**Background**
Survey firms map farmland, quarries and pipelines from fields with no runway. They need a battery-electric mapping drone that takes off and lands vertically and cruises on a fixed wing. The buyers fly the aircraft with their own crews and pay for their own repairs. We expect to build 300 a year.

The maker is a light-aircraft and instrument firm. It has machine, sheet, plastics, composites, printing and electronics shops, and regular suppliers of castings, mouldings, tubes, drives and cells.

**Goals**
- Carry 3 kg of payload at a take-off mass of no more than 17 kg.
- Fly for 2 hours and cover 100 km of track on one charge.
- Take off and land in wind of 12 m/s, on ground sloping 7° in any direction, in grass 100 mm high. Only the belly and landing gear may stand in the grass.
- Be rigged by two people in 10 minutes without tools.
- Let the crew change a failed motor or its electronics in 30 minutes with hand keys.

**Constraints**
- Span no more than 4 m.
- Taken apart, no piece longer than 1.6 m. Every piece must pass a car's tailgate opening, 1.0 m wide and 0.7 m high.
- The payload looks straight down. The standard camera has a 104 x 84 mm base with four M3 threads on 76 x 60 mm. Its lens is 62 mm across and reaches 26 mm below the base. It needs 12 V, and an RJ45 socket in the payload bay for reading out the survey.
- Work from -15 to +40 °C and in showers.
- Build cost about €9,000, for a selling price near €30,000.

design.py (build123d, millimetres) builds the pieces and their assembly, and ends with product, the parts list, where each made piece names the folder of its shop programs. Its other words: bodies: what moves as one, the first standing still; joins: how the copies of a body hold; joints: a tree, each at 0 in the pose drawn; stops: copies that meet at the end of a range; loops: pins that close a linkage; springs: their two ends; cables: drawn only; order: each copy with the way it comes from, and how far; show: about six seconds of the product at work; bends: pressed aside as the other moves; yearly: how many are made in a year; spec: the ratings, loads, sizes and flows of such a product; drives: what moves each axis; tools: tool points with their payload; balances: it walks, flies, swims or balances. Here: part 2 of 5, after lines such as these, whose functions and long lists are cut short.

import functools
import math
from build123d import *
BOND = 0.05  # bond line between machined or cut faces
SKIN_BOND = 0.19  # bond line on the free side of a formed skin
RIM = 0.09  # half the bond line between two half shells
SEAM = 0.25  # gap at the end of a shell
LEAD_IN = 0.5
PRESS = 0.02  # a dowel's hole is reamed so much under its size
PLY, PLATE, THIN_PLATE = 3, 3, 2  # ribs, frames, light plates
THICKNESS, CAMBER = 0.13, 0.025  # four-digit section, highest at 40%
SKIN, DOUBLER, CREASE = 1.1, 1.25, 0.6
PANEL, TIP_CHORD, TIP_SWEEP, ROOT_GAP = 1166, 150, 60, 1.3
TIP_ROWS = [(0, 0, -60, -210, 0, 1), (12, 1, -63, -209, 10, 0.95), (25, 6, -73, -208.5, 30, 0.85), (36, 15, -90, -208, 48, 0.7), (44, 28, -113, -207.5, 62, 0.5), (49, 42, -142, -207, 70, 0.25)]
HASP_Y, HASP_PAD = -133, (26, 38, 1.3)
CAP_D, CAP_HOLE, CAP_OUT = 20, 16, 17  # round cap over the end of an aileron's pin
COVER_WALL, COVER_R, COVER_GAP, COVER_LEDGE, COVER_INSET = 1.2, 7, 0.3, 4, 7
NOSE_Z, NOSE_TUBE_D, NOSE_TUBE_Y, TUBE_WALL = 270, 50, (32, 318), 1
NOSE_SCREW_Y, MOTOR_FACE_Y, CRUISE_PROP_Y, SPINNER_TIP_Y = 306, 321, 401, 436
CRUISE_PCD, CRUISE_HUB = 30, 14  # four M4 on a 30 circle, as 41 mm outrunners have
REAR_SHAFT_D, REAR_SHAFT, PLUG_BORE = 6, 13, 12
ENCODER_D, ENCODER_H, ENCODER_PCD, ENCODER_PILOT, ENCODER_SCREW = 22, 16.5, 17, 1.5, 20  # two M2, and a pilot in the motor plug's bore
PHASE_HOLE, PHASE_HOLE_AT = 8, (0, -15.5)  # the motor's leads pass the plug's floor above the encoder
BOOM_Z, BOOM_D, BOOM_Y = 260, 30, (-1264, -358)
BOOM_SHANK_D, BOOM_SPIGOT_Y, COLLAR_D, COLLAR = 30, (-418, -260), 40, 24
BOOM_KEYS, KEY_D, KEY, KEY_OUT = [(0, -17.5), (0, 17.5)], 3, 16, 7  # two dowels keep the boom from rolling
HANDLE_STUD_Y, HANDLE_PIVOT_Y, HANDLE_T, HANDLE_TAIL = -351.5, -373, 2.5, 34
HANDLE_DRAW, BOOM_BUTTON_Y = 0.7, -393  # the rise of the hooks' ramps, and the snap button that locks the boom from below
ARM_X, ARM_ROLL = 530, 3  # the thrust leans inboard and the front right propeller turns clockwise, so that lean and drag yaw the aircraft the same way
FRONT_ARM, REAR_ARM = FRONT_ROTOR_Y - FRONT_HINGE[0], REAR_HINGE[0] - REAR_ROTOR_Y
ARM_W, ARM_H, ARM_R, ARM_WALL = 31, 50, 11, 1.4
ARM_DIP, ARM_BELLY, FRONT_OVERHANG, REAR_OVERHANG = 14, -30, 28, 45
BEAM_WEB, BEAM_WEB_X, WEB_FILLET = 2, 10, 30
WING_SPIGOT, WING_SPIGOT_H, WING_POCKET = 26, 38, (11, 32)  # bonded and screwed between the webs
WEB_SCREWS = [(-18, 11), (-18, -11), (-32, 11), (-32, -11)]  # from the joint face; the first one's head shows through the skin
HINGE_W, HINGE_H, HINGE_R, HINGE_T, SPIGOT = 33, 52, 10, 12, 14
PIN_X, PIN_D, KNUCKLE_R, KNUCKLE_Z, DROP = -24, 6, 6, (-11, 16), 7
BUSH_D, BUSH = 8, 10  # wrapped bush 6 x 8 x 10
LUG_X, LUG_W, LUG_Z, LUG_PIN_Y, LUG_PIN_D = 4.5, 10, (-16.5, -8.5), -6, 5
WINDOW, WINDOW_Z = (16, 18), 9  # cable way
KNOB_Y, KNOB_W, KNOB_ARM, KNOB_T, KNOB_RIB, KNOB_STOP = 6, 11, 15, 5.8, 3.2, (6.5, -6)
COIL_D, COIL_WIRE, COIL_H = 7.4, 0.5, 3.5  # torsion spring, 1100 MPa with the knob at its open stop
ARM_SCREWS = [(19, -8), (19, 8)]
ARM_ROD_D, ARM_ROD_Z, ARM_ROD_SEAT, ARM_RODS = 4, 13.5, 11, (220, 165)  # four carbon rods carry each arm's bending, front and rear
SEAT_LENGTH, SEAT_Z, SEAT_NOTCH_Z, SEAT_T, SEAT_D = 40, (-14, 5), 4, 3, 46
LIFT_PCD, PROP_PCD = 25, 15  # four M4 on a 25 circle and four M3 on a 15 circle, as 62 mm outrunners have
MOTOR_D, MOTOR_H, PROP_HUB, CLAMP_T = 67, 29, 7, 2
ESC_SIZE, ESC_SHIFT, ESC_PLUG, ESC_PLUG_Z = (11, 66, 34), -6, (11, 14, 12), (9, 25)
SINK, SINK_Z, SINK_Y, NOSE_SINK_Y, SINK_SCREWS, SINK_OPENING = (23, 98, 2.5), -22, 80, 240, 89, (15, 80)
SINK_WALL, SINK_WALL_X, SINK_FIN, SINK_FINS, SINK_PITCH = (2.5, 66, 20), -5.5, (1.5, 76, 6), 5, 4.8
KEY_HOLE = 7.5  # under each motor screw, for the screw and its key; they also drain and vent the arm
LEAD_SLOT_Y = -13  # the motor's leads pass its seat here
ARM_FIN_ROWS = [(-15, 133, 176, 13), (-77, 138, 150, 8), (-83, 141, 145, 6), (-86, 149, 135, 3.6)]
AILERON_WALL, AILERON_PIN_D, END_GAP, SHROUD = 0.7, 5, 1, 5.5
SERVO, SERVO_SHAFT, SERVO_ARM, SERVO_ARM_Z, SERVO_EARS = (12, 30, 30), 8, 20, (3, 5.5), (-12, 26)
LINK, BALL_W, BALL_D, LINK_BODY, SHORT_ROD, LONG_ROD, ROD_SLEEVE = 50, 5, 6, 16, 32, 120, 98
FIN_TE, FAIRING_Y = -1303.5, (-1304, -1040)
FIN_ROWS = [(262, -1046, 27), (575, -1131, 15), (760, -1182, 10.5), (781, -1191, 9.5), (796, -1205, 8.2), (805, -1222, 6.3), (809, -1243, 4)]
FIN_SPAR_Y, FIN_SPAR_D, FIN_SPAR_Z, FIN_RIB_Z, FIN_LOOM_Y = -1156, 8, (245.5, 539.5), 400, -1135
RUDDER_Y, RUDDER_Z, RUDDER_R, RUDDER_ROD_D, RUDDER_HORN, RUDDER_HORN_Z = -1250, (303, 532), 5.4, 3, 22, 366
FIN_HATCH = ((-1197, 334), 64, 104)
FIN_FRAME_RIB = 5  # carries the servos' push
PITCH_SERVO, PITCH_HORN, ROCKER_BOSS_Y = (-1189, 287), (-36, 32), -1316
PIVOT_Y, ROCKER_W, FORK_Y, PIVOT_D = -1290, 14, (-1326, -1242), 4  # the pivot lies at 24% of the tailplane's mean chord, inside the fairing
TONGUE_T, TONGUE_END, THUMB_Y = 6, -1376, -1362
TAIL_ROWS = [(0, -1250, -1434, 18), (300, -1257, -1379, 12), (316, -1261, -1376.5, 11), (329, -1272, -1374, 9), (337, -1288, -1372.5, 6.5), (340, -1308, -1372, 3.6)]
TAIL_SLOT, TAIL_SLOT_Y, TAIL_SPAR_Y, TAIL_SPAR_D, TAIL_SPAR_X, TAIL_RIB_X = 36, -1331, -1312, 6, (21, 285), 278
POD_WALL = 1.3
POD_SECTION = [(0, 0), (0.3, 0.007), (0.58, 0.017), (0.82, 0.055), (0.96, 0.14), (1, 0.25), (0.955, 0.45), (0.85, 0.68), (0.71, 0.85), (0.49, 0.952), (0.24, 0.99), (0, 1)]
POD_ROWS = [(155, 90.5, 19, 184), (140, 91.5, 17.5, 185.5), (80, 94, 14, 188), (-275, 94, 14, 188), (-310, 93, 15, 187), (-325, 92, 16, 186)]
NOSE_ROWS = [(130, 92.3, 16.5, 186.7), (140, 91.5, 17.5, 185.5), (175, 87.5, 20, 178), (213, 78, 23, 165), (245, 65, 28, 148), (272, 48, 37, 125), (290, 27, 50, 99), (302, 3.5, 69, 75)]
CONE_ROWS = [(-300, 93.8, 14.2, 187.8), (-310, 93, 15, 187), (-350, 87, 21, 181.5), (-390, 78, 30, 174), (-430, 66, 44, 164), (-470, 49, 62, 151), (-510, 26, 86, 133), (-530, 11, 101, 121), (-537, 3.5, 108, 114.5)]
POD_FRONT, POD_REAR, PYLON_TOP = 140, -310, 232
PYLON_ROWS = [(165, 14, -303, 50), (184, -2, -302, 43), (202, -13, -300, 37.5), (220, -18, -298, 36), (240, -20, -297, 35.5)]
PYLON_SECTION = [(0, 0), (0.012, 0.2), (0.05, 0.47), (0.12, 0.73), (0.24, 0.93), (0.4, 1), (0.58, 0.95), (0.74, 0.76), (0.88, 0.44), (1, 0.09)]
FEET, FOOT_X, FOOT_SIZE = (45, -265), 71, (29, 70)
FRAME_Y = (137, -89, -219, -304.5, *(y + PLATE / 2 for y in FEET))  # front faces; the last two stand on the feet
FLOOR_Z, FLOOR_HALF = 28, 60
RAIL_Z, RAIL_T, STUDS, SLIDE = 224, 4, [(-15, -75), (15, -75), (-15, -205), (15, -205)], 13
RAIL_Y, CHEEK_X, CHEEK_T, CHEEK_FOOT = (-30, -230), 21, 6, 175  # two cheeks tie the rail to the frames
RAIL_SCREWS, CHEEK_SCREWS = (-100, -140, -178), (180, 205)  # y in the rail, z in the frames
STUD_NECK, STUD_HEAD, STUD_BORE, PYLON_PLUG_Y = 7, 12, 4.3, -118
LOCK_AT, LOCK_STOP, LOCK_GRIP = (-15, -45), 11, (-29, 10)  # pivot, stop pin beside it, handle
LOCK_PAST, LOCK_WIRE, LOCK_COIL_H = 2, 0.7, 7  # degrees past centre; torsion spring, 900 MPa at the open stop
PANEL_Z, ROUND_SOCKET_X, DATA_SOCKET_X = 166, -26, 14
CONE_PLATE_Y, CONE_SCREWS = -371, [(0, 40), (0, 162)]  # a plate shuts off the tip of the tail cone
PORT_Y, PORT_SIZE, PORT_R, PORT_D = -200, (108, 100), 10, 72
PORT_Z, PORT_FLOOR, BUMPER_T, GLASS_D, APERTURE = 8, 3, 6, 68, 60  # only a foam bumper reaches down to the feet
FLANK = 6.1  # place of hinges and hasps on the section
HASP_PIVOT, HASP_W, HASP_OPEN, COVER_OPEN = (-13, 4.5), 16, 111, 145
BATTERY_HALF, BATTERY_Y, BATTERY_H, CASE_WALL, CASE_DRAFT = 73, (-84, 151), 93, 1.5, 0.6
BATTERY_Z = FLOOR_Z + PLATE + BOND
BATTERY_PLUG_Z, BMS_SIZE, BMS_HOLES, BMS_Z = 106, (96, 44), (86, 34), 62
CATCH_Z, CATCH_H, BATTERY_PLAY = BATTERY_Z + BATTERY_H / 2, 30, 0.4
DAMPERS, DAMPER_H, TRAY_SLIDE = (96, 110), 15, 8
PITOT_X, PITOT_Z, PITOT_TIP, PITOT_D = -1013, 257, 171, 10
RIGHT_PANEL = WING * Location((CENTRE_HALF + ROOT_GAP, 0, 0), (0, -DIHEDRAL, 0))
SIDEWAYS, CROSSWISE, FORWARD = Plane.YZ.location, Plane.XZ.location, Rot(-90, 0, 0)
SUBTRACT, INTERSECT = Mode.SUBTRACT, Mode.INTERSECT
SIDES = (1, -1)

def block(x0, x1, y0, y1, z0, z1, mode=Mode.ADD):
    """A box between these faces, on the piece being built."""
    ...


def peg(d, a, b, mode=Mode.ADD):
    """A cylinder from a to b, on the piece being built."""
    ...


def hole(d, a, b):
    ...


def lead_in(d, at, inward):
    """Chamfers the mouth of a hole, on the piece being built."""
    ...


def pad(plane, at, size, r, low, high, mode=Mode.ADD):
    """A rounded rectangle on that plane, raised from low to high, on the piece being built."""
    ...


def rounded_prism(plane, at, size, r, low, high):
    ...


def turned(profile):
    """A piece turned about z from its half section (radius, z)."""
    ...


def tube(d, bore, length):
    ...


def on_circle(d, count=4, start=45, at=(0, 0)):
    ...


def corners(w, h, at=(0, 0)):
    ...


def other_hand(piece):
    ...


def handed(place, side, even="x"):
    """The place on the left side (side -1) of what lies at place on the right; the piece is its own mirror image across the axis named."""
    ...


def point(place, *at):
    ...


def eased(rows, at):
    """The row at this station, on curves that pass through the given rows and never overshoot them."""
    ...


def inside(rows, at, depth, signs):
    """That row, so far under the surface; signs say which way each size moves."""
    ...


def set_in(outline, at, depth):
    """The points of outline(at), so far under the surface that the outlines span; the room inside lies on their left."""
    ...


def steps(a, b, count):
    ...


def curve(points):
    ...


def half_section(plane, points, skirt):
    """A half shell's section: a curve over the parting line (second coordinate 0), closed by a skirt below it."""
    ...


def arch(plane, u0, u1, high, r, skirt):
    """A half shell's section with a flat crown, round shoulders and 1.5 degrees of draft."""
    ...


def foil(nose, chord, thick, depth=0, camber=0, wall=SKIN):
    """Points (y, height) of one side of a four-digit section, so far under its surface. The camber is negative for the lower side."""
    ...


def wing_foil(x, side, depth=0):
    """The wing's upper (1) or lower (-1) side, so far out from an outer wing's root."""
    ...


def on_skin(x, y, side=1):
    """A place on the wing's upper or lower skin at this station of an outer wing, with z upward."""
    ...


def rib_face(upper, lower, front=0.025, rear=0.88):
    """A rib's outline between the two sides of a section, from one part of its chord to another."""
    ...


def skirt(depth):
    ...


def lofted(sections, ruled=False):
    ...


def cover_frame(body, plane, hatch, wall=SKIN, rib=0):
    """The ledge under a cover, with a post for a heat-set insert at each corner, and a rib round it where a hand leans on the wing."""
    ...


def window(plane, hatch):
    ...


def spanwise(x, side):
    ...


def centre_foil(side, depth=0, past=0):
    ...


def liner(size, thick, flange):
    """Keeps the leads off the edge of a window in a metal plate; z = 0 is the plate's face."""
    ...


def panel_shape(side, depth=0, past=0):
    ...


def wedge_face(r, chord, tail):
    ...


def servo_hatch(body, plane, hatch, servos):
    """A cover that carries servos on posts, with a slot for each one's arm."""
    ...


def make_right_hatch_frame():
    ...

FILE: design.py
def make_left_hatch_frame():
    return other_hand(make_right_hatch_frame())


def tip_section(row, depth=0, out=0):
    x, up, nose, tail, roll, share = row
    sides = [foil(nose, nose - tail, share * THICKNESS * (nose - tail - 2 * SKIN), depth, side * share * CAMBER) for side in SIDES]
    upper, lower = sides[0], [(y, -z) for y, z in sides[1]]
    return Location((PANEL + SEAM + x + out, 0, up), (0, -roll, 0)) * SIDEWAYS * Wire([curve(upper), Edge.make_line(upper[-1], lower[-1]), curve(lower)])


@functools.cache
def tip_shape(depth=0):
    return lofted([tip_section(row, depth) for row in TIP_ROWS])


LIGHT = Location((PANEL + 39, -148, 13), (0, 90 + 42, 0))  # z points out and down


def make_right_wing_tip():
    with BuildPart() as tip:
        add(tip_shape())
        add(lofted([tip_section(TIP_ROWS[0], 1.05, -1), *(tip_section(row, 1.1) for row in TIP_ROWS[1:-1])]), mode=SUBTRACT)
        add(LIGHT * rounded_prism(Plane.XY, (0, 0), (10.2, 62.2), 5, -3, 12), mode=SUBTRACT)
        with BuildSketch(Plane.YZ.offset(PANEL + SEAM - 9)):  # lip that is bonded into the wing
            add(rib_face(*(wing_foil(PANEL, side, SKIN + SKIN_BOND) for side in SIDES), 0.025, 0.82))
            add(rib_face(*(wing_foil(PANEL, side, SKIN + 1.4) for side in SIDES), 0.04, 0.8), mode=SUBTRACT)
        extrude(amount=10)
        with BuildSketch(Plane.YZ.offset(PANEL + SEAM + 0.1)):
            add(rib_face(*(wing_foil(PANEL, side, 0.5) for side in SIDES), 0.01, 0.88))
            add(rib_face(*(wing_foil(PANEL, side, SKIN + 1.4) for side in SIDES), 0.04, 0.8), mode=SUBTRACT)
        extrude(amount=1.2)
    return tip.part


def make_left_wing_tip():
    return other_hand(make_right_wing_tip())


def make_hasp_pad():
    """A saddle on each side of the wing's joint, which gives the hasp and its keeper a flat seat."""
    with BuildPart() as saddle:
        pad(Plane.XY, (0, 0), HASP_PAD[:2], 4, -3, HASP_PAD[2])
        add(on_skin(0, HASP_Y).inverse() * centre_foil(1, -0.1), mode=SUBTRACT)
    return saddle.part


def make_hinge_cap():
    return turned([(0, -1.5), (CAP_HOLE / 2 - 0.7, -1.5), (CAP_HOLE / 2 - 0.4, 0), (CAP_D / 2, 0), (CAP_D / 2, 0.8), (CAP_D / 2 - 3, 1.2), (0, 1.4)])


PITOT_ROOT = -92  # the stem's rear end


def make_pitot_mount():
    z = PITOT_Z
    with BuildPart() as mount:
        with BuildSketch(Plane.XY.offset(z)):
            with Locations((PITOT_X, -116)):
                Ellipse(6.5, 40)
        extrude(amount=21)
        add(Pos(PITOT_X, 0, z) * FORWARD * turned([(0, -165), (3, -162), (6.8, -145), (7, -75), (6.2, -62), (0, -62)]))
        add(handed(RIGHT_PANEL, -1) * panel_shape(-1, -0.1).mirror(Plane.YZ), mode=SUBTRACT)
        hole(PITOT_D + 0.2, (PITOT_X, PITOT_ROOT, z), (PITOT_X, -50, z))
        pad(Plane.YZ, (-116, z + 14), (60, 34), 10, PITOT_X - 2.5, PITOT_X + 2.5, SUBTRACT)
        hole(5, (PITOT_X, -110, z), (PITOT_X, -80, z))
    return mount.part


# ---------------------------------------------------------------- arms (y runs outward from the joint face; the pin is on the -x side)
ROLL = Rot(0, -ARM_ROLL, 0)
FACE_GAP = 0.05  # each half stands so far behind the joint face
SHELL_START = HINGE_T + SEAM
HINGE_TOP = HINGE_H / 2
HEEL = -HINGE_W / 2 - PIN_X  # meets the wing's half when the arm is folded
LUG_LENGTH, LUG_ROOM, HINGE_FLOOR = HINGE_T - 1.8, HINGE_T - 1, 4
SPIGOT_W, SPIGOT_H = ARM_W - 2 * (ARM_WALL + SKIN_BOND), ARM_H - 2 * (ARM_WALL + 0.5)
ROD_SPOTS, WINDOW_DEPTH = corners(ARM_W - 2 * (ARM_WALL + BOND) - ARM_ROD_D, 2 * ARM_ROD_Z), 9


def along_arm(y):
    """The plane across an arm at y: x to the side, the second axis downward, its normal outward."""
    return Plane((0, y, 0), (1, 0, 0), (0, 1, 0))


def make_wing_hinge():
    low, lug = KNUCKLE_Z[0] - DROP, (LUG_Z[0] - DROP - 0.5, LUG_Z[1] + 0.1)
    with BuildPart() as half:
        pad(along_arm(0), (0, 0), (HINGE_W, HINGE_H), HINGE_R, -HINGE_T, -FACE_GAP)
        block(PIN_X, 0, -KNUCKLE_R, -FACE_GAP, -HINGE_TOP, HINGE_TOP)
        peg(2 * KNUCKLE_R, (PIN_X, 0, -HINGE_TOP), (PIN_X, 0, HINGE_TOP))
        block(PIN_X - 10, -HINGE_W / 2, -10, 10, low - 0.05, KNUCKLE_Z[1] + 0.05, SUBTRACT)
        pad(along_arm(0), (0, 0), (2 * (BEAM_WEB_X - BOND), WING_SPIGOT_H), 3, -HINGE_T - WING_SPIGOT, -HINGE_T)
        pad(along_arm(0), (0, 0), WING_POCKET, 5.2, -50, -HINGE_T, SUBTRACT)
        pad(along_arm(0), (0, -WING_POCKET[1] / 4), (WING_POCKET[0], WING_POCKET[1] / 2), 5.2, -50, 1, SUBTRACT)
        pad(along_arm(0), (0, -WINDOW_Z), WINDOW, 5.5, -WINDOW_DEPTH, 1, SUBTRACT)
        for y, z in WEB_SCREWS:
            hole(3, (-20, y, z), (20, y, z))
        pad(along_arm(0), (LUG_X - 0.5, -sum(lug) / 2), (LUG_W + 5, lug[1] - lug[0]), 3, -LUG_ROOM, 1, SUBTRACT)  # takes the arm's lug
        hole(PIN_D, (PIN_X, 0, -30), (PIN_X, 0, 30))
        hole(LUG_PIN_D + 0.1, (LUG_X, LUG_PIN_Y, -30), (LUG_X, LUG_PIN_Y, WINDOW_Z))
        hole(2 - PRESS, (*KNOB_STOP, WINDOW_Z), (*KNOB_STOP, 30))
        lead_in(PIN_D, (PIN_X, 0, HINGE_TOP), (0, 0, -1))
    return half.part


def make_hinge_liner():
    return liner((WING_POCKET[0], WING_POCKET[1] / 2), WING_SPIGOT + HINGE_T - WINDOW_DEPTH, 1.2)


def make_mirrored_wing_hinge():
    return other_hand(make_wing_hinge())


def make_arm_hinge():
    with BuildPart() as half:
        pad(along_arm(0), (0, 0), (HINGE_W, HINGE_H), HINGE_R, FACE_GAP, HINGE_T)
        peg(2 * KNUCKLE_R, (PIN_X, 0, KNUCKLE_Z[0]), (PIN_X, 0, KNUCKLE_Z[1]))
        block(PIN_X, 0, FACE_GAP, KNUCKLE_R, *KNUCKLE_Z)
        block(PIN_X - KNUCKLE_R, PIN_X, -KNUCKLE_R, 0, *KNUCKLE_Z)
        block(PIN_X - KNUCKLE_R, PIN_X, -HEEL, 0, KNUCKLE_Z[0] + 2, KNUCKLE_Z[1] - 2)
        pad(Plane(ROLL * along_arm(0).location), (0, 0), (SPIGOT_W, SPIGOT_H), ARM_R - ARM_WALL, HINGE_T, HINGE_T + SPIGOT)
        pad(along_arm(0), (LUG_X, -sum(LUG_Z) / 2), (LUG_W, LUG_Z[1] - LUG_Z[0]), 2, -LUG_LENGTH, 1)
        pad(along_arm(0), (0, -WINDOW_Z), WINDOW, 5.5, -1, 30, SUBTRACT)
        pad(along_arm(0), (0, 1), (WINDOW[0], 2 * WINDOW_Z + WINDOW[1] + 2), 5.5, HINGE_FLOOR, 30, SUBTRACT)
        for x, z in ROD_SPOTS:  # seats of the carbon rods
            pad(Plane(ROLL * along_arm(0).location), (x + math.copysign(5, x), z), (ARM_ROD_D + 10.1, ARM_ROD_D + 0.1), 2, HINGE_T + SPIGOT - ARM_ROD_SEAT, 30, SUBTRACT)
        hole(BUSH_D, (PIN_X, 0, -30), (PIN_X, 0, 30))
        for z, inward in zip(KNUCKLE_Z, SIDES):
            lead_in(BUSH_D, (PIN_X, 0, z), (0, 0, inward))
        hole(LUG_PIN_D - PRESS, (LUG_X, LUG_PIN_Y, -30), (LUG_X, LUG_PIN_Y, 0))
        lead_in(LUG_PIN_D - PRESS, (LUG_X, LUG_PIN_Y, LUG_Z[0]), (0, 0, 1))
        hole(3, (0, KNOB_Y, WINDOW_Z), (0, KNOB_Y, 30))
        hole(1, (COIL_D / 2, KNOB_Y, HINGE_TOP - 4), (COIL_D / 2, KNOB_Y, 30))
        for y, z in ARM_SCREWS:
            hole(3, point(ROLL, -20, y, z), point(ROLL, 20, y, z))
    return half.part


def make_mirrored_arm_hinge():
    return other_hand(make_arm_hinge())


CLIP_GROOVE, CLIP_D, PIN_HEAD = (HINGE_H + 0.1, HINGE_H + 0.85), 5, (9, 2)  # for a DIN 6799 clip


def make_hinge_pin():
    """It is tight in the upper knuckle, and runs free below."""
    r, tight, root, head, top, (a, b) = PIN_D / 2 - 0.02, PIN_D / 2 + 0.015, CLIP_D / 2, PIN_HEAD[0] / 2, PIN_HEAD[1], CLIP_GROOVE
    return turned([(0, top), (head - LEAD_IN, top), (head, top - LEAD_IN), (head, 0), (tight, 0), (tight, -8), (r, -9), (r, -a), (root, -a), (root, -b), (r, -b), (r, -b - 1.2), (r - LEAD_IN, -b - 1.7), (0, -b - 1.7)])


def make_lock_knob():
    """Turns over the wing's half of the hinge, and keeps the arm up in its lugs."""
    with BuildPart() as knob:
        pad(Plane.XY, (0, 0), (KNOB_W, 2 * KNOB_ARM), 2.5, 0, KNOB_T)
        for end in SIDES:
            pad(Plane.XY, (0, end * (KNOB_ARM - 5)), (4, 10), 1.9, KNOB_T, KNOB_T + KNOB_RIB)
        hole(4.1, (0, 0, 0), (0, 0, KNOB_T))
        hole(COIL_D + 1.4, (0, 0, 0), (0, 0, COIL_H + 0.1))
        for side in SIDES:
            hole(1, (side * COIL_D / 2, 0, 0), (side * COIL_D / 2, 0, KNOB_T))
    return knob.part


def arm_rows(length, overhang):
    return [(-5, -ARM_H / 2, ARM_H / 2), (length - 130, -ARM_H / 2, ARM_H / 2), (length - 95, -ARM_H / 2 - 1.5, ARM_H / 2 - 1), (length - 65, ARM_BELLY + 0.5, ARM_DIP + 4), (length - 38, ARM_BELLY, ARM_DIP), (length + overhang + 20, ARM_BELLY, ARM_DIP)]


def arm_size(rear):
    return (REAR_ARM, REAR_OVERHANG) if rear else (FRONT_ARM, FRONT_OVERHANG)


def blade(rows, plane_at, depth, wall):
    """One half of a fin or tailplane through rows (station, leading edge, chord, thickness). Inside, the tips are drawn in, and swept noses drawn back."""
    sections, sweeps = [], [abs((b[1] - a[1]) / (b[0] - a[0])) for a, b in zip(rows, rows[1:])]
    for k, (station, nose, chord, thick) in enumerate(rows):
        station += depth * math.copysign(1.45, rows[1 if k == 0 else -2][0] - station) * (thick < 5)
        back = depth * min(1.8, 0.9 * min(sweeps[max(0, k - 1):k + 1]))
        sections.append(half_section(plane_at(station), foil(nose - back, chord - back, thick - 2 * wall, depth, wall=wall), skirt(depth)))
    return lofted(sections, True)


@functools.cache
def arm_tube(rear, depth=0, past=0):
    length, overhang = arm_size(rear)
    sections = []
    for y in steps(SHELL_START - past - depth, length + overhang + past + depth, 24):
        _, bottom, top = inside(arm_rows(length, overhang), y, depth, (0, 1, -1))
        sections.append(arch(Plane((0, y, 0), (0, 0, 1), (0, 1, 0)), bottom, top, ARM_W / 2 - depth, ARM_R - depth, skirt(depth) + 1))
    return lofted(sections)


def arm_fin(depth):
    return blade([(z, -y, chord, thick) for z, y, chord, thick in ARM_FIN_ROWS], lambda z: Plane((0, 0, z), (0, -1, 0), (0, 0, 1)), depth, ARM_WALL)


def arm_shape(rear, depth=0, past=0):
    return arm_tube(rear, depth, past).fuse(arm_fin(depth)) if rear else arm_tube(rear, depth, past)


def seat_notch(rear):
    return (arm_size(rear)[0], SEAT_NOTCH_Z + 20), (SEAT_LENGTH + 0.6, 40)


def sink_notch(y):
    """The flat cut across a belly, for a speed controller's hatch."""
    return (y, SINK_Z + 0.1 - 10), (SINK[1] + 3.4, 20)


def key_holes(rear):
    return [(x, y) for x, y in on_circle(LIFT_PCD, at=(0, arm_size(rear)[0])) if x > 0]


def arm_shell(rear):
    with BuildPart() as shell:
        add(arm_shape(rear))
        add(arm_shape(rear, ARM_WALL), mode=SUBTRACT)
        if rear:  # the sheet thins in the crease
            add(arm_tube(rear, ARM_WALL - 0.4).intersect(arm_fin(ARM_WALL - 0.4)), mode=SUBTRACT)
        block(RIM, -20, -20, 450, -150, 50, SUBTRACT)
        pad(Plane.YZ, *seat_notch(rear), 3.1, -1, 20, SUBTRACT)
        pad(Plane.YZ, *sink_notch(SINK_Y), 1.5, -1, 20, SUBTRACT)
        for y, z in ARM_SCREWS:
            hole(3.4, (5, y, z), (20, y, z))
        for at in key_holes(rear):
            hole(KEY_HOLE, (*at, ARM_BELLY - 1), (*at, 0))
    return shell.part


def make_front_arm_shell():
    return arm_shell(False)


def make_mating_front_arm_shell():
    return other_hand(arm_shell(False))


def make_rear_arm_shell():
    return arm_shell(True)


def make_mating_rear_arm_shell():
    return other_hand(arm_shell(True))


CAP_Z, CAP_H = (ARM_DIP + ARM_BELLY) / 2, ARM_DIP - ARM_BELLY


def arm_cap(rows):
    """An end cap through rows (y, width, height, rise), with a lip that is bonded into the arm."""
    def skin(depth):
        sections = []
        for y, w, h, rise in rows[:len(rows) - bool(depth)]:
            with BuildSketch(along_arm(y - depth)) as section:
                with Locations((0, -CAP_Z - rise)):
                    RectangleRounded(w - 2 * depth, h - 2 * depth, min(ARM_R, 0.45 * w, 0.45 * h) - 0.9 * depth)
            sections.append(section.sketch.face().outer_wire())
        return lofted(sections)
    with BuildPart() as cap:
        add(skin(0))
        add(skin(1.3), mode=SUBTRACT)
        pad(along_arm(0), (0, -CAP_Z), (SPIGOT_W + 1, CAP_H - 2), ARM_R - 1, 0.1, 1.3)
        pad(along_arm(0), (0, -CAP_Z), (SPIGOT_W, CAP_H - 3.8), ARM_R - ARM_WALL, -6, 1)
        pad(along_arm(0), (0, -CAP_Z), (SPIGOT_W - 2.4, CAP_H - 6.2), ARM_R - ARM_WALL - 1.2, -7, 1.4, SUBTRACT)
    return cap.part


def make_front_arm_cap():
    return arm_cap([(0, ARM_W, CAP_H, 0), (7, 30, 43.6, 0), (14, 25.5, 42, 0), (19, 18, 39, 0), (22, 8, 33, 0)])


def make_rear_arm_cap():
    return arm_cap([(0, ARM_W, CAP_H, 0), (14, 27.5, 39, 0.8), (28, 21, 30, 2), (41, 13.5, 19, 3.2), (50, 7.5, 10, 4), (56, 2.5, 3, 4.5)])


SEAT_TOP = ARM_DIP + 0.3 + SEAT_T


def make_motor_seat():
    with BuildPart() as seat:
        peg(SEAT_D, (0, 0, SEAT_TOP - SEAT_T), (0, 0, SEAT_TOP))
        pad(Plane.XY, (0, 0), (SPIGOT_W, SEAT_LENGTH - 4), 2, SEAT_Z[0], SEAT_TOP - 1)  # bonded between the shells
        pad(Plane.XY, (0, 0), (SPIGOT_W - 2.4, SEAT_LENGTH - 6.4), 5.2, SEAT_Z[0], SEAT_TOP - SEAT_T, SUBTRACT)
        block(-7, 7, -30, 30, SEAT_Z[0], SEAT_Z[1], SUBTRACT)  # way for the motor's leads
        with Locations(*[(x, y, SEAT_TOP) for x, y in on_circle(LIFT_PCD)]):
            Hole(2.25)
        hole(9, (0, 0, 0), (0, 0, SEAT_TOP))
        pad(Plane.XY, (0, LEAD_SLOT_Y), (11, 5), 2, 0, SEAT_TOP, SUBTRACT)
    return seat.part


SINK_SPOTS = [(0, end * SINK_SCREWS / 2) for end in SIDES]


def make_heat_spreader():
    """The hatch: z = 0 is its inner face. The controller is bonded to its wall, and its fins stand in the slipstream."""
    with BuildPart() as sink:
        pad(Plane.XY, (0, 0), SINK[:2], 2, -SINK[2], 0)
        pad(Plane.XY, (SINK_WALL_X, ESC_SHIFT), SINK_WALL[:2], 0, 0, SINK_WALL[2])
        with BuildSketch(Plane.XY.offset(-SINK[2])):
            with GridLocations(SINK_PITCH, 0, SINK_FINS, 1):
                Rectangle(*SINK_FIN[:2])
        extrude(amount=-SINK_FIN[2])
        for at in SINK_SPOTS:
            hole(2.9, (*at, -SINK[2]), (*at, 0))
    return sink.part


def sink_frame(room):
    """Bonded into the belly round the hatch, with a heat-set insert at each end."""
    with BuildPart() as frame:
        pad(Plane.XY, (0, 0), (SINK[0] + 3, SINK[1] + 8), 2, 0, 4.5)
        add(room, mode=INTERSECT)
        pad(Plane.XY, (0, 0), SINK_OPENING, 1, -1, 6, SUBTRACT)
        for at in SINK_SPOTS:
            hole(3.5, (*at, -1), (*at, 6))
    return frame.part


def make_arm_frame():
    half = Pos(0, -SINK_Y, -SINK_Z) * arm_tube(False, ARM_WALL + SKIN_BOND)
    with BuildPart() as frame:
        add(sink_frame(half))
        split(bisect_by=Plane.YZ)
        mirror(about=Plane.YZ)
    return frame.part


def make_nose_frame():
    return sink_frame(Solid.make_cylinder(NOSE_TUBE_D / 2 - TUBE_WALL - 0.1, 2 * SINK[1], Plane((0, -SINK[1], -SINK_Z), z_dir=(0, 1, 0))))


def make_propeller_clamp():
    with BuildPart() as clamp:
        add(turned([(2.05, 0), (12, 0), (12, CLAMP_T - 0.5), (11.5, CLAMP_T), (2.05, CLAMP_T)]))
        with Locations(*[(x, y, CLAMP_T) for x, y in on_circle(PROP_PCD)]):
            Hole(1.7)
    return clamp.part


# ---------------------------------------------------------------- nose drive (z is the aircraft's y)
PLUG_FLOOR_Y = MOTOR_FACE_Y - 4
ENCODER_BACK_Y, ENCODER_SPOTS = PLUG_FLOOR_Y - ENCODER_H, on_circle(ENCODER_PCD, 2, 0)


def make_motor_plug():
    r, face = NOSE_TUBE_D / 2 - TUBE_WALL - 0.05, MOTOR_FACE_Y
    with BuildPart() as plug:
        add(turned([(PLUG_BORE / 2, face), (NOSE_TUBE_D / 2 - LEAD_IN, face), (NOSE_TUBE_D / 2, face - LEAD_IN), (NOSE_TUBE_D / 2, NOSE_TUBE_Y[1]), (r, NOSE_TUBE_Y[1]), (r, NOSE_SCREW_Y - 4.5),
                    (r - LEAD_IN, NOSE_SCREW_Y - 5), (r - 4, NOSE_SCREW_Y - 5), (r - 4, PLUG_FLOOR_Y), (PLUG_BORE / 2, PLUG_FLOOR_Y)]))
        for x, y in on_circle(CRUISE_PCD):
            hole(4.5, (x, y, face - 10), (x, y, face))
        for x, y in on_circle(60, 2, 0) + on_circle(60, 2, 90):
            hole(3, (0, 0, NOSE_SCREW_Y), (x, y, NOSE_SCREW_Y))
        for at in ENCODER_SPOTS:
            hole(2, (*at, PLUG_FLOOR_Y), (*at, face))
        hole(PHASE_HOLE, (*PHASE_HOLE_AT, PLUG_FLOOR_Y), (*PHASE_HOLE_AT, face))
    return plug.part


SPINNER_Y = CRUISE_PROP_Y + CRUISE_HUB / 2
SPINNER_THREAD, TOMMY_Z = 14, SPINNER_TIP_Y - SPINNER_Y - 5.5  # M8


def make_spinner():
    long = SPINNER_TIP_Y - SPINNER_Y
    with BuildPart() as spinner:
        with BuildSketch(Plane.XZ):
            with BuildLine():
                Polyline((0, SPINNER_THREAD + 5.5), (3.4, SPINNER_THREAD + 3.5), (3.4, SPINNER_THREAD), (4, SPINNER_THREAD), (4, 0), (14.5, 0), (14.5, 3))
                flank = TangentArc((14.5, 3), (6, long - 3), tangent=(0, 1))
                TangentArc(flank @ 1, (1.5, long), tangent=flank % 1)
                Polyline((1.5, long), (0, long), (0, SPINNER_THREAD + 5.5))
            make_face()
        revolve(axis=Axis.Z)
        hole(3, (-15, 0, TOMMY_Z), (15, 0, TOMMY_Z))  # for a tommy bar
    return spinner.part


# ---------------------------------------------------------------- boom and tail
def make_boom_collar():
    end, r = BOOM_Y[1], BOOM_D / 2 + BOND
    with BuildPart() as collar:
        add(turned([(r, end), (COLLAR_D / 2, end), (COLLAR_D / 2, end - COLLAR + 5), (r + 1.5, end - COLLAR), (r, end - COLLAR)]))
        hole(3, (-30, 0, HANDLE_PIVOT_Y), (30, 0, HANDLE_PIVOT_Y))
        for at in BOOM_KEYS:
            hole(KEY_D + 0.2, (*at, end - KEY_OUT - 2), (*at, end))
    return collar.part


def make_boom_handle():
    """Turns about its hole; the hook rises under a stud of the boom seat, its ramp draws the joint tight, and the tail's weight keeps it shut."""
    reach = HANDLE_STUD_Y - HANDLE_PIVOT_Y
    with BuildPart() as handle:
        with BuildSketch():
            with Locations((0, 0)):
                Circle(5.5)
            with Locations((-HANDLE_TAIL, 0)):
                Circle(3.5)
            with Locations((reach + 2, -2.5), (reach + 2, 1.5)):
                Circle(4)
            make_hull()
            Circle(2.1, mode=SUBTRACT)
            ramp = [PolarLocations(reach - 0.5 + HANDLE_DRAW * share, 1, 25 * share).locations[0].position for share in (0, 0.5, 1)]
            SlotArc(Edge.make_three_point_arc(*ramp), 5, mode=SUBTRACT)
        extrude(amount=HANDLE_T)
    return handle.part


def level(z):
    """The level plane through the fin: along the chord, then to the right."""
    return Plane((0, 0, z), (0, 1, 0), (0, 0, -1))


def fin_rows(rows):
    return [(z, nose, nose - FIN_TE, thick) for z, nose, thick in rows]


def upper_fin(depth):
    return blade(fin_rows(FIN_ROWS), level, depth, SKIN)


def fairing(depth, past=0):
    r, over = BOOM_D / 2 + SKIN_BOND + 1.12 * (SKIN - depth), past + depth
    return Solid.make_cylinder(r, FAIRING_Y[1] - FAIRING_Y[0] + 2 * over, Plane((0, FAIRING_Y[0] - over, BOOM_Z), (-1, 0, 0), (0, 1, 0)))


@functools.cache
def fin_shape(depth=0, past=0):
    return fairing(depth, past).fuse(upper_fin(depth))


RUDDER_GAP = ((RUDDER_Y + 4 - 40, sum(RUDDER_Z) / 2), (80, RUDDER_Z[1] - RUDDER_Z[0] + 2 * END_GAP))


def fin_skin():
    with BuildPart() as skin:
        add(fin_shape())
        add(fin_shape(SKIN), mode=SUBTRACT)
        add(fairing(SKIN - 0.25).intersect(upper_fin(SKIN - 0.25)), mode=SUBTRACT)  # the sheet thins in the crease
        block(RIM, -30, -1400, -1000, 100, 900, SUBTRACT)
        pad(Plane.YZ, *RUDDER_GAP, 1.5, -1, 20, SUBTRACT)
        hole(PIVOT_D + 1, (0, PIVOT_Y, BOOM_Z), (20, PIVOT_Y, BOOM_Z))  # way for the rocker's pin
    return skin.part


def make_right_fin_skin():
    with BuildPart() as skin:
        add(fin_skin())
        at, w, h = FIN_HATCH
        rim = [rounded_prism(Plane.YZ, at, (w + 2 * out, h + 2 * out), COVER_R + out, 0.5, 30) for out in (COVER_LEDGE + 1, 1.5)]
        add(rim[0].cut(rim[1]).intersect(upper_fin(SKIN / 2)).solid().cut(upper_fin(DOUBLER)))
        window(Plane.YZ, FIN_HATCH)
    return skin.part


def make_left_fin_skin():
    return other_hand(fin_skin())


def between(rows, at):
    a, b = next((a, b) for a, b in zip(rows, rows[1:]) if b[0] >= at)
    return [u + (v - u) * (at - a[0]) / (b[0] - a[0]) for u, v in zip(a, b)]


def thin_rib_face(row, front, rear):
    """A rib of the fin or the tailplane, from y front to y rear."""
    _, nose, chord, thick = row
    side = foil(nose, chord, thick - 2 * SKIN, SKIN + SKIN_BOND)
    return rib_face(side, side, *((side[0][0] - y) / (side[0][0] - side[-1][0]) for y in (front, rear)))

FIN_RIBS = (RUDDER_Z[0] - END_GAP - 0.3 - PLATE, FIN_RIB_Z, RUDDER_Z[1] + END_GAP + 0.3)


def fin_rib(number, front, rear):
    with BuildPart() as rib:
        with BuildSketch():
            add(thin_rib_face(between(fin_rows(FIN_ROWS), FIN_RIBS[number] + PLATE), front, rear))
            if number:
                with Locations((FIN_SPAR_Y, 0)):
                    Circle(FIN_SPAR_D / 2 + BOND, mode=SUBTRACT)
            if number != 1:
                with Locations((RUDDER_Y, 0)):
                    Circle(RUDDER_ROD_D / 2 + 0.05, mode=SUBTRACT)
        extrude(amount=PLATE)
    return rib.part


def make_rudder_foot_rib():
    return fin_rib(0, -1240, -1280)


def make_fin_rib():
    return fin_rib(1, -1092, -1238)


def make_rudder_head_rib():
    return fin_rib(2, -1126, -1278)


def make_rudder():
    """About its hinge, with z as in the aircraft."""
    chord, (foot, head) = RUDDER_Y - FIN_TE, RUDDER_Z
    with BuildPart() as rudder:
        with BuildSketch(level(foot)):
            add(wedge_face(RUDDER_R, chord, 1.2))
        extrude(amount=foot - head)
        with BuildSketch(level(foot)):  # hollow, and open at both ends
            Polygon((-4.5, 4.1), (-24, 2.6), (-24, -2.6), (-4.5, -4.1), align=None)
            Polygon((-25, 2.5), (-45, 0.9), (-45, -0.9), (-25, -2.5), align=None)
        extrude(amount=foot - head, mode=SUBTRACT)
        with BuildSketch(Plane.XY.offset(RUDDER_HORN_Z - 4)):
            Polygon((3, 0), (RUDDER_HORN, 3.2), (RUDDER_HORN, -3.2), (4, -13), (4.3, -4), align=None)
            with Locations((RUDDER_HORN, 0)):
                Circle(3.2)
        extrude(amount=4)
        hole(3, (RUDDER_HORN, 0, foot), (RUDDER_HORN, 0, head))  # for an M2 heat-set insert
        peg(6, (0, 0, foot - 1.1), (0, 0, head + 1.1))  # hubs that bear on the ribs
        hole(RUDDER_ROD_D + 0.2, (0, 0, foot - 2), (0, 0, head + 2))
    return rudder.part


RUDDER_SERVO = Pos(0, RUDDER_Y + LINK, RUDDER_HORN_Z - SERVO_ARM_Z[1])
TAIL_SERVO = Pos(0, PITCH_SERVO[0], PITCH_SERVO[1] + SERVO_ARM_Z[1]) * Rot(180, 0, 0)


def make_fin_hatch():
    return servo_hatch(upper_fin, Plane.YZ, FIN_HATCH, [RUDDER_SERVO, TAIL_SERVO])


def make_fin_hatch_frame():
    return cover_frame(upper_fin, Plane.YZ, FIN_HATCH, DOUBLER, FIN_FRAME_RIB)


FORK_BORE, FORK_FLOOR_Y, FORK_SLOT, FORK_ROOT_Y = 23, BOOM_Y[0] - 8, ROCKER_W + 0.2, PIVOT_Y + 11


def make_tail_fork():
    """Bonded into the boom's end; z is the aircraft's y."""
    (tip, front), end, seat, r = FORK_Y, BOOM_Y[0], BOOM_D / 2 - TUBE_WALL - BOND, BOOM_D / 2 - 0.4
    with BuildPart() as fork:
        add(turned([(0, tip), (r - 3, tip), (r, tip + 3), (r, end), (seat, end), (seat, front - LEAD_IN), (seat - LEAD_IN, front), (FORK_BORE / 2, front), (FORK_BORE / 2, FORK_FLOOR_Y), (0, FORK_FLOOR_Y)]))
        block(-FORK_SLOT / 2, FORK_SLOT / 2, -20, 20, tip, FORK_ROOT_Y, SUBTRACT)
        hole(PIVOT_D - PRESS, (-20, 0, PIVOT_Y), (20, 0, PIVOT_Y))
    return fork.part


ROCKER_HUB, ROCKER_HORN_T, ROCKER_BORE = 14, 3.5, 5.5  # wrapped bushes 4 x 5.5 x 4


def make_tail_rocker():
    """About its pivot, in a side view: the tongue takes the tailplane, the horn the push rod."""
    boss = ROCKER_BOSS_Y - PIVOT_Y
    with BuildPart() as rocker:
        for thick in (ROCKER_HORN_T, ROCKER_W):
            with BuildSketch(Plane.XY.offset(ROCKER_W / 2)) as outline:
                with Locations((boss, 0)):
                    Circle(ROCKER_HUB / 2)
                if thick == ROCKER_HORN_T:
                    with Locations(PITCH_HORN):
                        Circle(3.5)
                    make_hull()
                SlotCenterPoint((boss / 2, 0), (0, 0), ROCKER_HUB)
                RectangleRounded(PIVOT_Y - TONGUE_END, TONGUE_T, 1.5, align=(Align.MAX, Align.CENTER))
                fillet([v for v in outline.vertices() if boss - 10 < v.X < boss and abs(abs(v.Y) - TONGUE_T / 2) < 0.01], 2.6)
                if thick == ROCKER_HORN_T:
                    fillet([v for v in outline.vertices() if boss + 1 < v.X < -1 and abs(v.Y - ROCKER_HUB / 2) < 0.01], 2.6)
            extrude(amount=-thick)
        hole(ROCKER_BORE, (0, 0, -10), (0, 0, 10))
        hole(2, (*PITCH_HORN, 0), (*PITCH_HORN, 10))
        hole(4, (THUMB_Y - PIVOT_Y, -5, 0), (THUMB_Y - PIVOT_Y, 5, 0))
    return rocker.part


def tail_rows():
    right = [(x, nose, nose - tail, thick) for x, nose, tail, thick in TAIL_ROWS]
    return [(-x, *rest) for x, *rest in right[:0:-1]] + right


@functools.cache
def tailplane_shape(depth=0):
    return blade(tail_rows(), lambda x: spanwise(x, 1), depth, SKIN)


TAIL_GAP = ((0, TAIL_SLOT_Y + 50), (TAIL_SLOT, 100))
THUMB_BOSS, THUMB_Z = 12, 8.5


def make_tailplane_skin():
    with BuildPart() as skin:
        add(tailplane_shape())
        add(tailplane_shape(SKIN), mode=SUBTRACT)
        block(-400, 400, -1500, -1200, RIM, -20, SUBTRACT)
        pad(Plane.XY, *TAIL_GAP, 1.5, -1, 20, SUBTRACT)
        hole(THUMB_BOSS + 0.5, (0, THUMB_Y, 0), (0, THUMB_Y, 20))
    return skin.part


def make_tailplane_socket():
    """Lines the slot, takes the rocker's tongue and the two spars."""
    with BuildPart() as socket:
        row = between(tail_rows(), TAIL_SLOT / 2 + 16)
        with BuildSketch(Plane.YZ):
            add(thin_rib_face(row, -1254, TONGUE_END - 2))
        extrude(amount=TAIL_SLOT / 2 + 16, both=True)
        block(-TAIL_SLOT / 2, TAIL_SLOT / 2, TAIL_SLOT_Y, -1200, -20, 20, SUBTRACT)
        for side in SIDES:
            block(side * (TAIL_SLOT / 2 + 2), side * 50, -1200, TAIL_SPAR_Y + 7, -20, 20, SUBTRACT)
            block(side * 12, side * 50, TAIL_SLOT_Y - 8, -1400, -20, 20, SUBTRACT)
            hole(TAIL_SPAR_D + 0.2, (side * TAIL_SPAR_X[0], TAIL_SPAR_Y, 0), (side * 50, TAIL_SPAR_Y, 0))
        peg(THUMB_BOSS, (0, THUMB_Y, -THUMB_Z + 1.5), (0, THUMB_Y, THUMB_Z))
        block(-ROCKER_W / 2 - 0.15, ROCKER_W / 2 + 0.15, -1400, TAIL_SLOT_Y, -TONGUE_T / 2 - 0.2, TONGUE_T / 2, SUBTRACT)
        hole(4.4, (0, THUMB_Y, -20), (0, THUMB_Y, 20))
    return socket.part


def make_tailplane_rib():
    with BuildPart() as rib:
        with BuildSketch():
            add(thin_rib_face(between(tail_rows(), TAIL_RIB_X + PLY), -1262, -1350))
            with Locations((TAIL_SPAR_Y, 0)):
                Circle(TAIL_SPAR_D / 2 + BOND, mode=SUBTRACT)
        extrude(amount=PLY)
    return rib.part


# ---------------------------------------------------------------- pod
def pod_outline(rows, y, depth=0):
    """The right half of a section as points (x, z), from the keel to the crown."""
    if depth and rows is POD_ROWS and depth < 2 * POD_WALL:
        keel, *flank, crown = set_in(lambda at: pod_outline(rows, at), y, depth)
        return [(0, keel[1]), *flank, (0, crown[1])]
    _, half, bottom, top = inside(rows, y, depth, (0, -1, 1, -1))
    return [(u * half, bottom + v * (top - bottom)) for u, v in POD_SECTION]


def pod_sections(rows, stations, depth, whole):
    """Sections of the right half or of the whole; toward a pointed end the room inside stops a wall short."""
    sections = []
    for y in stations:
        pointed = eased(rows, y)[1] < 5
        outline = pod_outline(rows, y, 0 if pointed else depth)
        y -= math.copysign(depth, y) * pointed
        right = [(x, y, z) for x, z in outline]
        sections.append(Wire([curve(right), curve([(-x, y, z) for x, _, z in right])]) if whole else half_section(Plane((0, y, 0), (0, 0, 1), (0, 1, 0)), [(z, x) for x, z in outline], skirt(depth)))
    return sections


@functools.cache
def pod_hull(depth=0, past=0):
    hull, over = lofted(pod_sections(POD_ROWS, steps(POD_FRONT + 10, POD_REAR - 10, 16), depth, False)), past + depth
    return hull.intersect(Solid.make_box(200, POD_FRONT - POD_REAR + 2 * over, 300, Plane((-50, POD_REAR - over, 0)))).solid()


def pylon_outline(z, depth=0):
    if depth:
        nose, *flank, tail = set_in(pylon_outline, z, depth)
        return [(nose[0], 0), *flank, (tail[0] + depth * 0.7, tail[1])]
    _, nose, tail, half = eased(PYLON_ROWS, z)
    return [(nose + u * (tail - nose), v * half) for u, v in PYLON_SECTION]


def pylon(depth=0, past=0):
    return lofted([half_section(level(z), pylon_outline(z, depth), skirt(depth) + 1) for z in steps(PYLON_ROWS[0][0] - depth, PYLON_TOP + past + depth, 6)])


@functools.cache
def pod_shape(depth=0, past=0):
    return pod_hull(depth, past).fuse(pylon(depth, past))


LOCK_Z = RAIL_Z - HANDLE_T - 0.1
LOCK_SLOT = ((-50, LOCK_Z + HANDLE_T / 2), (46, 6.5))


def pod_shell():
    with BuildPart() as shell:
        add(pod_shape())
        add(pod_shape(POD_WALL), mode=SUBTRACT)
        add(pod_hull(POD_WALL - CREASE).intersect(pylon(POD_WALL - CREASE)), mode=SUBTRACT)  # the sheet thins in the crease
        block(RIM, -20, -400, 200, 0, 260, SUBTRACT)
        hole(PORT_D, (0, PORT_Y, 0), (0, PORT_Y, 25))
    return shell.part


def make_right_pod_shell():
    return pod_shell()


def make_left_pod_shell():
    with BuildPart() as shell:
        add(other_hand(pod_shell()))
        pad(Plane.YZ, *LOCK_SLOT, 3.2, -60, 0, SUBTRACT)
    return shell.part


NOSE_START, CONE_START = POD_FRONT + 0.4, POD_REAR - 0.4


@functools.cache
def nose_shape(depth=0, past=0):
    start, tip = NOSE_START - past - depth, NOSE_ROWS[-1][0]
    return lofted(pod_sections(NOSE_ROWS, [start + (tip - start) * math.sin(t) / math.sin(1.35) for t in steps(0, 1.35, 16)], depth, False))


@functools.cache
def cone_shape(depth=0, past=0):
    start, tip = CONE_START + past + depth, CONE_ROWS[-1][0]
    return lofted(pod_sections(CONE_ROWS, [start + (tip - start) * math.sin(t) / math.sin(1.0) for t in steps(0, 1.0, 12)], depth, False))


def cover_shell(shape):
    """The right half of an end cover."""
    with BuildPart() as shell:  # two bonded halves, as a cover drawn in one piece comes out paper thin at its tip
        add(shape())
        add(shape(POD_WALL), mode=SUBTRACT)
        block(RIM, -20, -600, 350, 0, 260, SUBTRACT)
    return shell.part


def make_right_nose_shell():
    return cover_shell(nose_shape)


def make_left_nose_shell():
    return other_hand(make_right_nose_shell())


def make_right_cone_shell():
    return cover_shell(cone_shape)


def make_left_cone_shell():
    return other_hand(make_right_cone_shell())


def pod_face(rows, y, depth):
    right = pod_outline(rows, y, depth)
    return Face(Wire([curve(right), curve([(-x, z) for x, z in right])]))


def hull_face(shape, y):
    """The room inside a shell of the pod at this station."""
    cut = section(shape(POD_WALL + SKIN_BOND), Plane.XZ.offset(-y), mode=Mode.PRIVATE)
    flank_line = max(cut.edges(), key=lambda e: (e @ 0.5).X)
    right = [(p.X, p.Z) for p in (flank_line @ t for t in steps(0, 1, 40))]
    right = [(0, right[0][1]), *right[1:-1], (0, right[-1][1])]
    return Face(Wire([curve(right), curve([(-x, z) for x, z in right])]))


def pod_frame(number):
    y = FRAME_Y[number] - PLATE * (number == 3)
    outline = hull_face(pod_hull, y)
    with BuildPart() as frame:
        with BuildSketch():
            add(outline)
            if number in (0, 4):  # the battery's way in
                with Locations((0, BATTERY_Z - BATTERY_PLAY)):
                    RectangleRounded(2 * BATTERY_HALF + 1, BATTERY_H + 1, 3, align=(Align.CENTER, Align.MIN), mode=SUBTRACT)
                with Locations((0, FLOOR_Z)):
                    RectangleRounded(2 * FLOOR_HALF + 1, 2 * PLATE, 0.3, align=(Align.CENTER, Align.MIN), mode=SUBTRACT)
                if number == 0:
                    with Locations((0, CATCH_Z)):
                        RectangleRounded(2 * BATTERY_HALF + 8, CATCH_H + 1, 0.5, mode=SUBTRACT)
                with Locations((0, 153)):
                    SlotOverall(90, 30, mode=SUBTRACT)
            elif number == 1:  # carries the battery's socket
                with Locations((0, FLOOR_Z + 30)):
                    RectangleRounded(2 * FLOOR_HALF + 12, 60, 5, mode=SUBTRACT)
                with Locations((0, BATTERY_PLUG_Z)):
                    RectangleRounded(40.2, 16.2, 2, mode=SUBTRACT)
                with Locations((0, 153)):
                    SlotOverall(90, 30, mode=SUBTRACT)
            else:  # the payload's way in, under the socket panel
                with BuildSketch(mode=SUBTRACT):
                    add(pod_face(POD_ROWS, y, 9))
                    with Locations((0, (FLOOR_Z + 150) / 2)):
                        Rectangle(200, 150 - FLOOR_Z, mode=INTERSECT)
            if number in (2, 5):
                with Locations((0, PANEL_Z)):
                    SlotOverall(70, 14, mode=SUBTRACT)
            if number == 2:
                Rectangle(PORT_D + 6, 2 * FLOOR_Z + 2, mode=SUBTRACT)  # the camera's view
            if number == 3:
                with Locations((ROUND_SOCKET_X, PANEL_Z)):
                    Circle(6.1, mode=SUBTRACT)  # M12 socket
                with Locations((DATA_SOCKET_X, PANEL_Z)):
                    Rectangle(16.4, 15.4, mode=SUBTRACT)  # RJ45 coupler
                with Locations(*corners(26, 12, (DATA_SOCKET_X, PANEL_Z))):
                    Circle(1.45, mode=SUBTRACT)
            if number in (1, 2):  # hangs from the pylon's rail
                with Locations((0, 180)):
                    Rectangle(2 * CHEEK_X + 9, RAIL_Z - BOND - 180, align=(Align.CENTER, Align.MIN))
                    Rectangle(14, RAIL_Z + RAIL_T - 180, align=(Align.CENTER, Align.MIN))
                with Locations((0, 203)):
                    SlotOverall(28, 22, mode=SUBTRACT)
                with Locations(*[(side * CHEEK_X, z) for side in SIDES for z in CHEEK_SCREWS]):
                    Circle(1.6, mode=SUBTRACT)
        extrude(amount=PLATE)
    return frame.part


def make_front_frame():
    return pod_frame(0)


def make_battery_bulkhead():
    return pod_frame(1)


def make_bay_frame():
    return pod_frame(2)


def make_socket_frame():
    return pod_frame(3)


def make_front_foot_frame():
    return pod_frame(4)


def make_rear_foot_frame():
    return pod_frame(5)


RING_Y = (NOSE_START + 3.5, CONE_START - 1.5)


def cover_ring(shape, rows, y):
    outline = hull_face(shape, y)
    with BuildPart() as ring:
        with BuildSketch():
            add(outline)
            add(pod_face(rows, y, 8), mode=SUBTRACT)
            if y > 0:  # swings past the battery
                with Locations((0, BATTERY_Z + BATTERY_H / 2)):
                    RectangleRounded(2 * BATTERY_HALF + 4, BATTERY_H + 2, 6, mode=SUBTRACT)
        extrude(amount=THIN_PLATE)
    return ring.part


def make_nose_ring():
    return cover_ring(nose_shape, NOSE_ROWS, RING_Y[0])


def make_cone_ring():
    return cover_ring(cone_shape, CONE_ROWS, RING_Y[1] - THIN_PLATE)


def make_cone_ledge():
    outline = hull_face(cone_shape, CONE_PLATE_Y - PLATE)
    with BuildPart() as ledge:
        with BuildSketch():
            add(outline)
            add(pod_face(CONE_ROWS, CONE_PLATE_Y, 9), mode=SUBTRACT)
            with Locations(*CONE_SCREWS):
                SlotOverall(20, 12, rotation=90)
                Circle(1.5, mode=SUBTRACT)
        extrude(amount=PLATE)
    return ledge.part


def make_cone_plate():
    with BuildPart() as plate:
        with BuildSketch():
            add(pod_face(CONE_ROWS, CONE_PLATE_Y, POD_WALL + 2))
            with Locations(*CONE_SCREWS):
                Circle(1.7, mode=SUBTRACT)
        extrude(amount=THIN_PLATE)
    return plate.part


DAMPER_SPOTS = corners(*DAMPERS, (0, PORT_Y))
REAR_DAMPERS, FRONT_DAMPERS = DAMPER_SPOTS[::2], DAMPER_SPOTS[1::2]


def make_pod_floor():
    front, rear = FRAME_Y[0], FRAME_Y[3] - PLATE
    with BuildPart() as floor:
        with BuildSketch():
            side = [(FLOOR_HALF, front), (FLOOR_HALF, rear + 35), (FLOOR_HALF - 10, rear)]
            Polygon(*[(-x, y) for x, y in side], *side[::-1], align=None)
            with Locations((0, 80), (0, -20)):
                RectangleRounded(84, 84, 12, mode=SUBTRACT)
            with Locations((0, -122), (0, -275)):
                RectangleRounded(72, 36, 12, mode=SUBTRACT)
            with Locations((0, PORT_Y)):
                Circle(PORT_D / 2 + 3, mode=SUBTRACT)
            with Locations(*DAMPER_SPOTS):
                Circle(2, mode=SUBTRACT)
        extrude(amount=PLATE)
    return floor.part


CAMERA_SCREWS = corners(76, 60, (0, PORT_Y))


def make_payload_tray():
    """Two slots slide under the heads of the front dampers' studs, and two thumb screws hold it at the bay's opening."""
    with BuildPart() as tray:
        with BuildSketch():
            with Locations((0, PORT_Y + DAMPERS[1] / 2 + 3.5)):
                RectangleRounded(DAMPERS[0] + 18, DAMPERS[1] + 12.5, 3, align=(Align.CENTER, Align.MAX))
            with Locations((0, PORT_Y)):
                Circle(PORT_D / 2 - 2, mode=SUBTRACT)
            with Locations(*[(x, y + TRAY_SLIDE / 2) for x, y in FRONT_DAMPERS]):
                SlotCenterToCenter(TRAY_SLIDE, 5.5, rotation=90, mode=SUBTRACT)
            with Locations(*REAR_DAMPERS):
                Circle(2.25, mode=SUBTRACT)
            with Locations(*CAMERA_SCREWS):
                Circle(1.7, mode=SUBTRACT)
        extrude(amount=THIN_PLATE)
    return tray.part


def make_pylon_rail():
    """Bonded to both shells of the pylon, and screwed to the cheeks."""
    flank = [(x, y) for y, x in pylon_outline(RAIL_Z + RAIL_T, POD_WALL + SKIN_BOND)]
    with BuildPart() as rail:
        with BuildSketch():
            add(Face(Wire([curve(flank), Edge.make_line(flank[-1], (-flank[-1][0], flank[-1][1])), curve([(-x, y) for x, y in flank])])))
            with Locations((0, sum(RAIL_Y) / 2)):
                Rectangle(100, RAIL_Y[0] - RAIL_Y[1], mode=INTERSECT)
            with Locations(*[(side * CHEEK_X, y) for side in SIDES for y in RAIL_SCREWS]):
                Circle(1.6, mode=SUBTRACT)
            with Locations(*[(x, y + SLIDE / 2) for x, y in STUDS]):  # keyholes
                SlotOverall(SLIDE + STUD_NECK + 0.2, STUD_NECK + 0.2, rotation=90, mode=SUBTRACT)
            with Locations(*[(x, y + SLIDE) for x, y in STUDS]):
                Circle(STUD_HEAD / 2 + 0.5, mode=SUBTRACT)
            with Locations((0, PYLON_PLUG_Y + 5)):
                RectangleRounded(32, 35, 3, mode=SUBTRACT)
            with Locations((0, -169)):
                RectangleRounded(32, 26, 6, mode=SUBTRACT)
            with Locations(*[(0, y - PLATE / 2) for y in FRAME_Y[1:3]]):
                SlotOverall(17.4, PLATE + 0.2, mode=SUBTRACT)
            with Locations(LOCK_AT):
                Circle(1.5, mode=SUBTRACT)
                with Locations((LOCK_STOP, 0)):
                    Circle(1 - PRESS / 2, mode=SUBTRACT)
        extrude(amount=RAIL_T, dir=(0, 0, 1))
    return rail.part


CHEEK_Y, CHEEK_THREAD = (FRAME_Y[1] - PLATE, FRAME_Y[2]), 8
CHEEK_HOLES = [*(((y, RAIL_Z, CHEEK_T / 2), (0, -1, 0)) for y in RAIL_SCREWS), *(((y, z, CHEEK_T / 2), (-out, 0, 0)) for y, out in zip(CHEEK_Y, SIDES) for z in CHEEK_SCREWS)]


def make_pylon_cheek():
    """In a side view. The rail is screwed to its top and a frame to each end; the rear studs' heads pass over its step."""
    (front, rear), step_y, step_z = CHEEK_Y, RAIL_SCREWS[-1] - 6, RAIL_Z - 8.5
    with BuildPart() as cheek:
        with BuildSketch():
            Polygon((rear, CHEEK_FOOT), (front, CHEEK_FOOT), (front, RAIL_Z), (step_y, RAIL_Z), (step_y, step_z), (rear, step_z), align=None)
            fillet([v for v in vertices() if abs(v.X - step_y) + abs(v.Y - step_z) < 0.01], 2)
            with Locations(((front + rear) / 2, (CHEEK_FOOT + step_z) / 2)):
                RectangleRounded(front - rear - 22, step_z - CHEEK_FOOT - 12, 8, mode=SUBTRACT)
        extrude(amount=CHEEK_T)
        for at, inward in CHEEK_HOLES:  # M3, with the tapping drill's run-out
            for d, deep in ((3, CHEEK_THREAD), (2.5, CHEEK_THREAD + 1.5)):
                hole(d, at, Vector(at) + Vector(inward) * deep)
    return cheek.part


LOCK_REACH, LOCK_LEG = LOCK_AT[1] - STUDS[0][1] - STUD_HEAD / 2 - 0.4, 9
LOCK_SWING = round(90 + LOCK_PAST - math.degrees(math.asin(5 / LOCK_STOP)))


def make_pod_lock():
    """About its pivot: the nose springs in before a stud, so that the wing can't slide forward; a push only presses the tail harder on the stop pin."""
    with BuildPart() as lever:
        with BuildSketch():
            Circle(6)
            with Locations(Rot(0, 0, -LOCK_PAST) * Pos(0, -LOCK_REACH / 2)):
                SlotOverall(LOCK_REACH, 8, rotation=90)
            SlotCenterPoint((LOCK_GRIP[0] / 2, LOCK_GRIP[1] / 2), LOCK_GRIP, 7)
            with Locations(LOCK_GRIP):
                Circle(5.5)
            with Locations(Rot(0, 0, math.degrees(math.asin(4.02 / LOCK_STOP)))):
                SlotCenterPoint((6, 0), (12, 0), 6)
            Circle(2.1, mode=SUBTRACT)
            with Locations((0, -LOCK_LEG)):
                Circle(0.5, mode=SUBTRACT)  # takes the spring's leg
        extrude(amount=HANDLE_T)
    return lever.part


def whole_hull(depth):
    return lofted(pod_sections(POD_ROWS, (60, -270), depth, True), True)


def make_foot():
    with BuildPart() as foot:
        with BuildSketch(Plane.XY):
            with Locations((FOOT_X, 0)):
                RectangleRounded(FOOT_SIZE[0] - 3, FOOT_SIZE[1] - 3, 9)
        extrude(amount=32, taper=-3)
        fillet(foot.edges().group_by(Axis.Z)[0], 7)
        add(whole_hull(-0.1), mode=SUBTRACT)
    return foot.part


GLASS_Z = PORT_Z + PORT_FLOOR


def make_camera_port():
    """The glass is bedded in silicone inside its rim, and lifts out through the bay."""
    with BuildPart() as port:
        pad(Plane.XY, (0, PORT_Y), PORT_SIZE, PORT_R, PORT_Z, 20)
        pad(Plane.XY, (0, PORT_Y), (PORT_SIZE[0] - 3.2, PORT_SIZE[1] - 3.2), PORT_R - 1.6, GLASS_Z, 20, SUBTRACT)
        add(whole_hull(-0.1), mode=SUBTRACT)
        add(Pos(0, PORT_Y, GLASS_Z) * tube(GLASS_D + 3, GLASS_D + 0.6, 1.5))
        hole(APERTURE, (0, PORT_Y, 0), (0, PORT_Y, 20))
    return port.part


def make_port_bumper():
    with BuildPart() as bumper:
        with BuildSketch():
            RectangleRounded(*PORT_SIZE, PORT_R)
            Circle(PORT_D / 2, mode=SUBTRACT)
        extrude(amount=BUMPER_T)
    return bumper.part


def flank(rows, y, side, toward):
    """A place on the pod's flank at this seam: x across the seam, z out of the skin."""
    def spot(at, along):
        p = curve(pod_outline(rows, at)).geom_adaptor().Value(along)
        return Vector(side * p.X(), at, p.Y())
    middle = spot(y - 10 * toward, FLANK)
    ahead, up = spot(y - 5 * toward, FLANK) - spot(y - 15 * toward, FLANK), spot(y - 10 * toward, FLANK + 0.1) - spot(y - 10 * toward, FLANK - 0.1)
    return Plane(middle, ahead, ahead.cross(up) * side * toward).location * Pos(10, 0, 0.12)


SEAMS = ((POD_FRONT, 1, NOSE_ROWS), (POD_REAR, -1, CONE_ROWS))
COVER_HINGES = [flank(POD_ROWS, y, -1, toward) for y, toward, _ in SEAMS]
COVER_HASPS = [flank(POD_ROWS, y, 1, toward) for y, toward, _ in SEAMS]
COVER_KEEPERS = [flank(rows, y + 20 * toward, 1, toward) * Pos(-20.6, 0.3, 0) for y, toward, rows in SEAMS]


BASE_H, BASE_STEP, BASE_FLOOR = HASP_PIVOT[1] + 2.5, HASP_PIVOT[1] - 2, 1.4
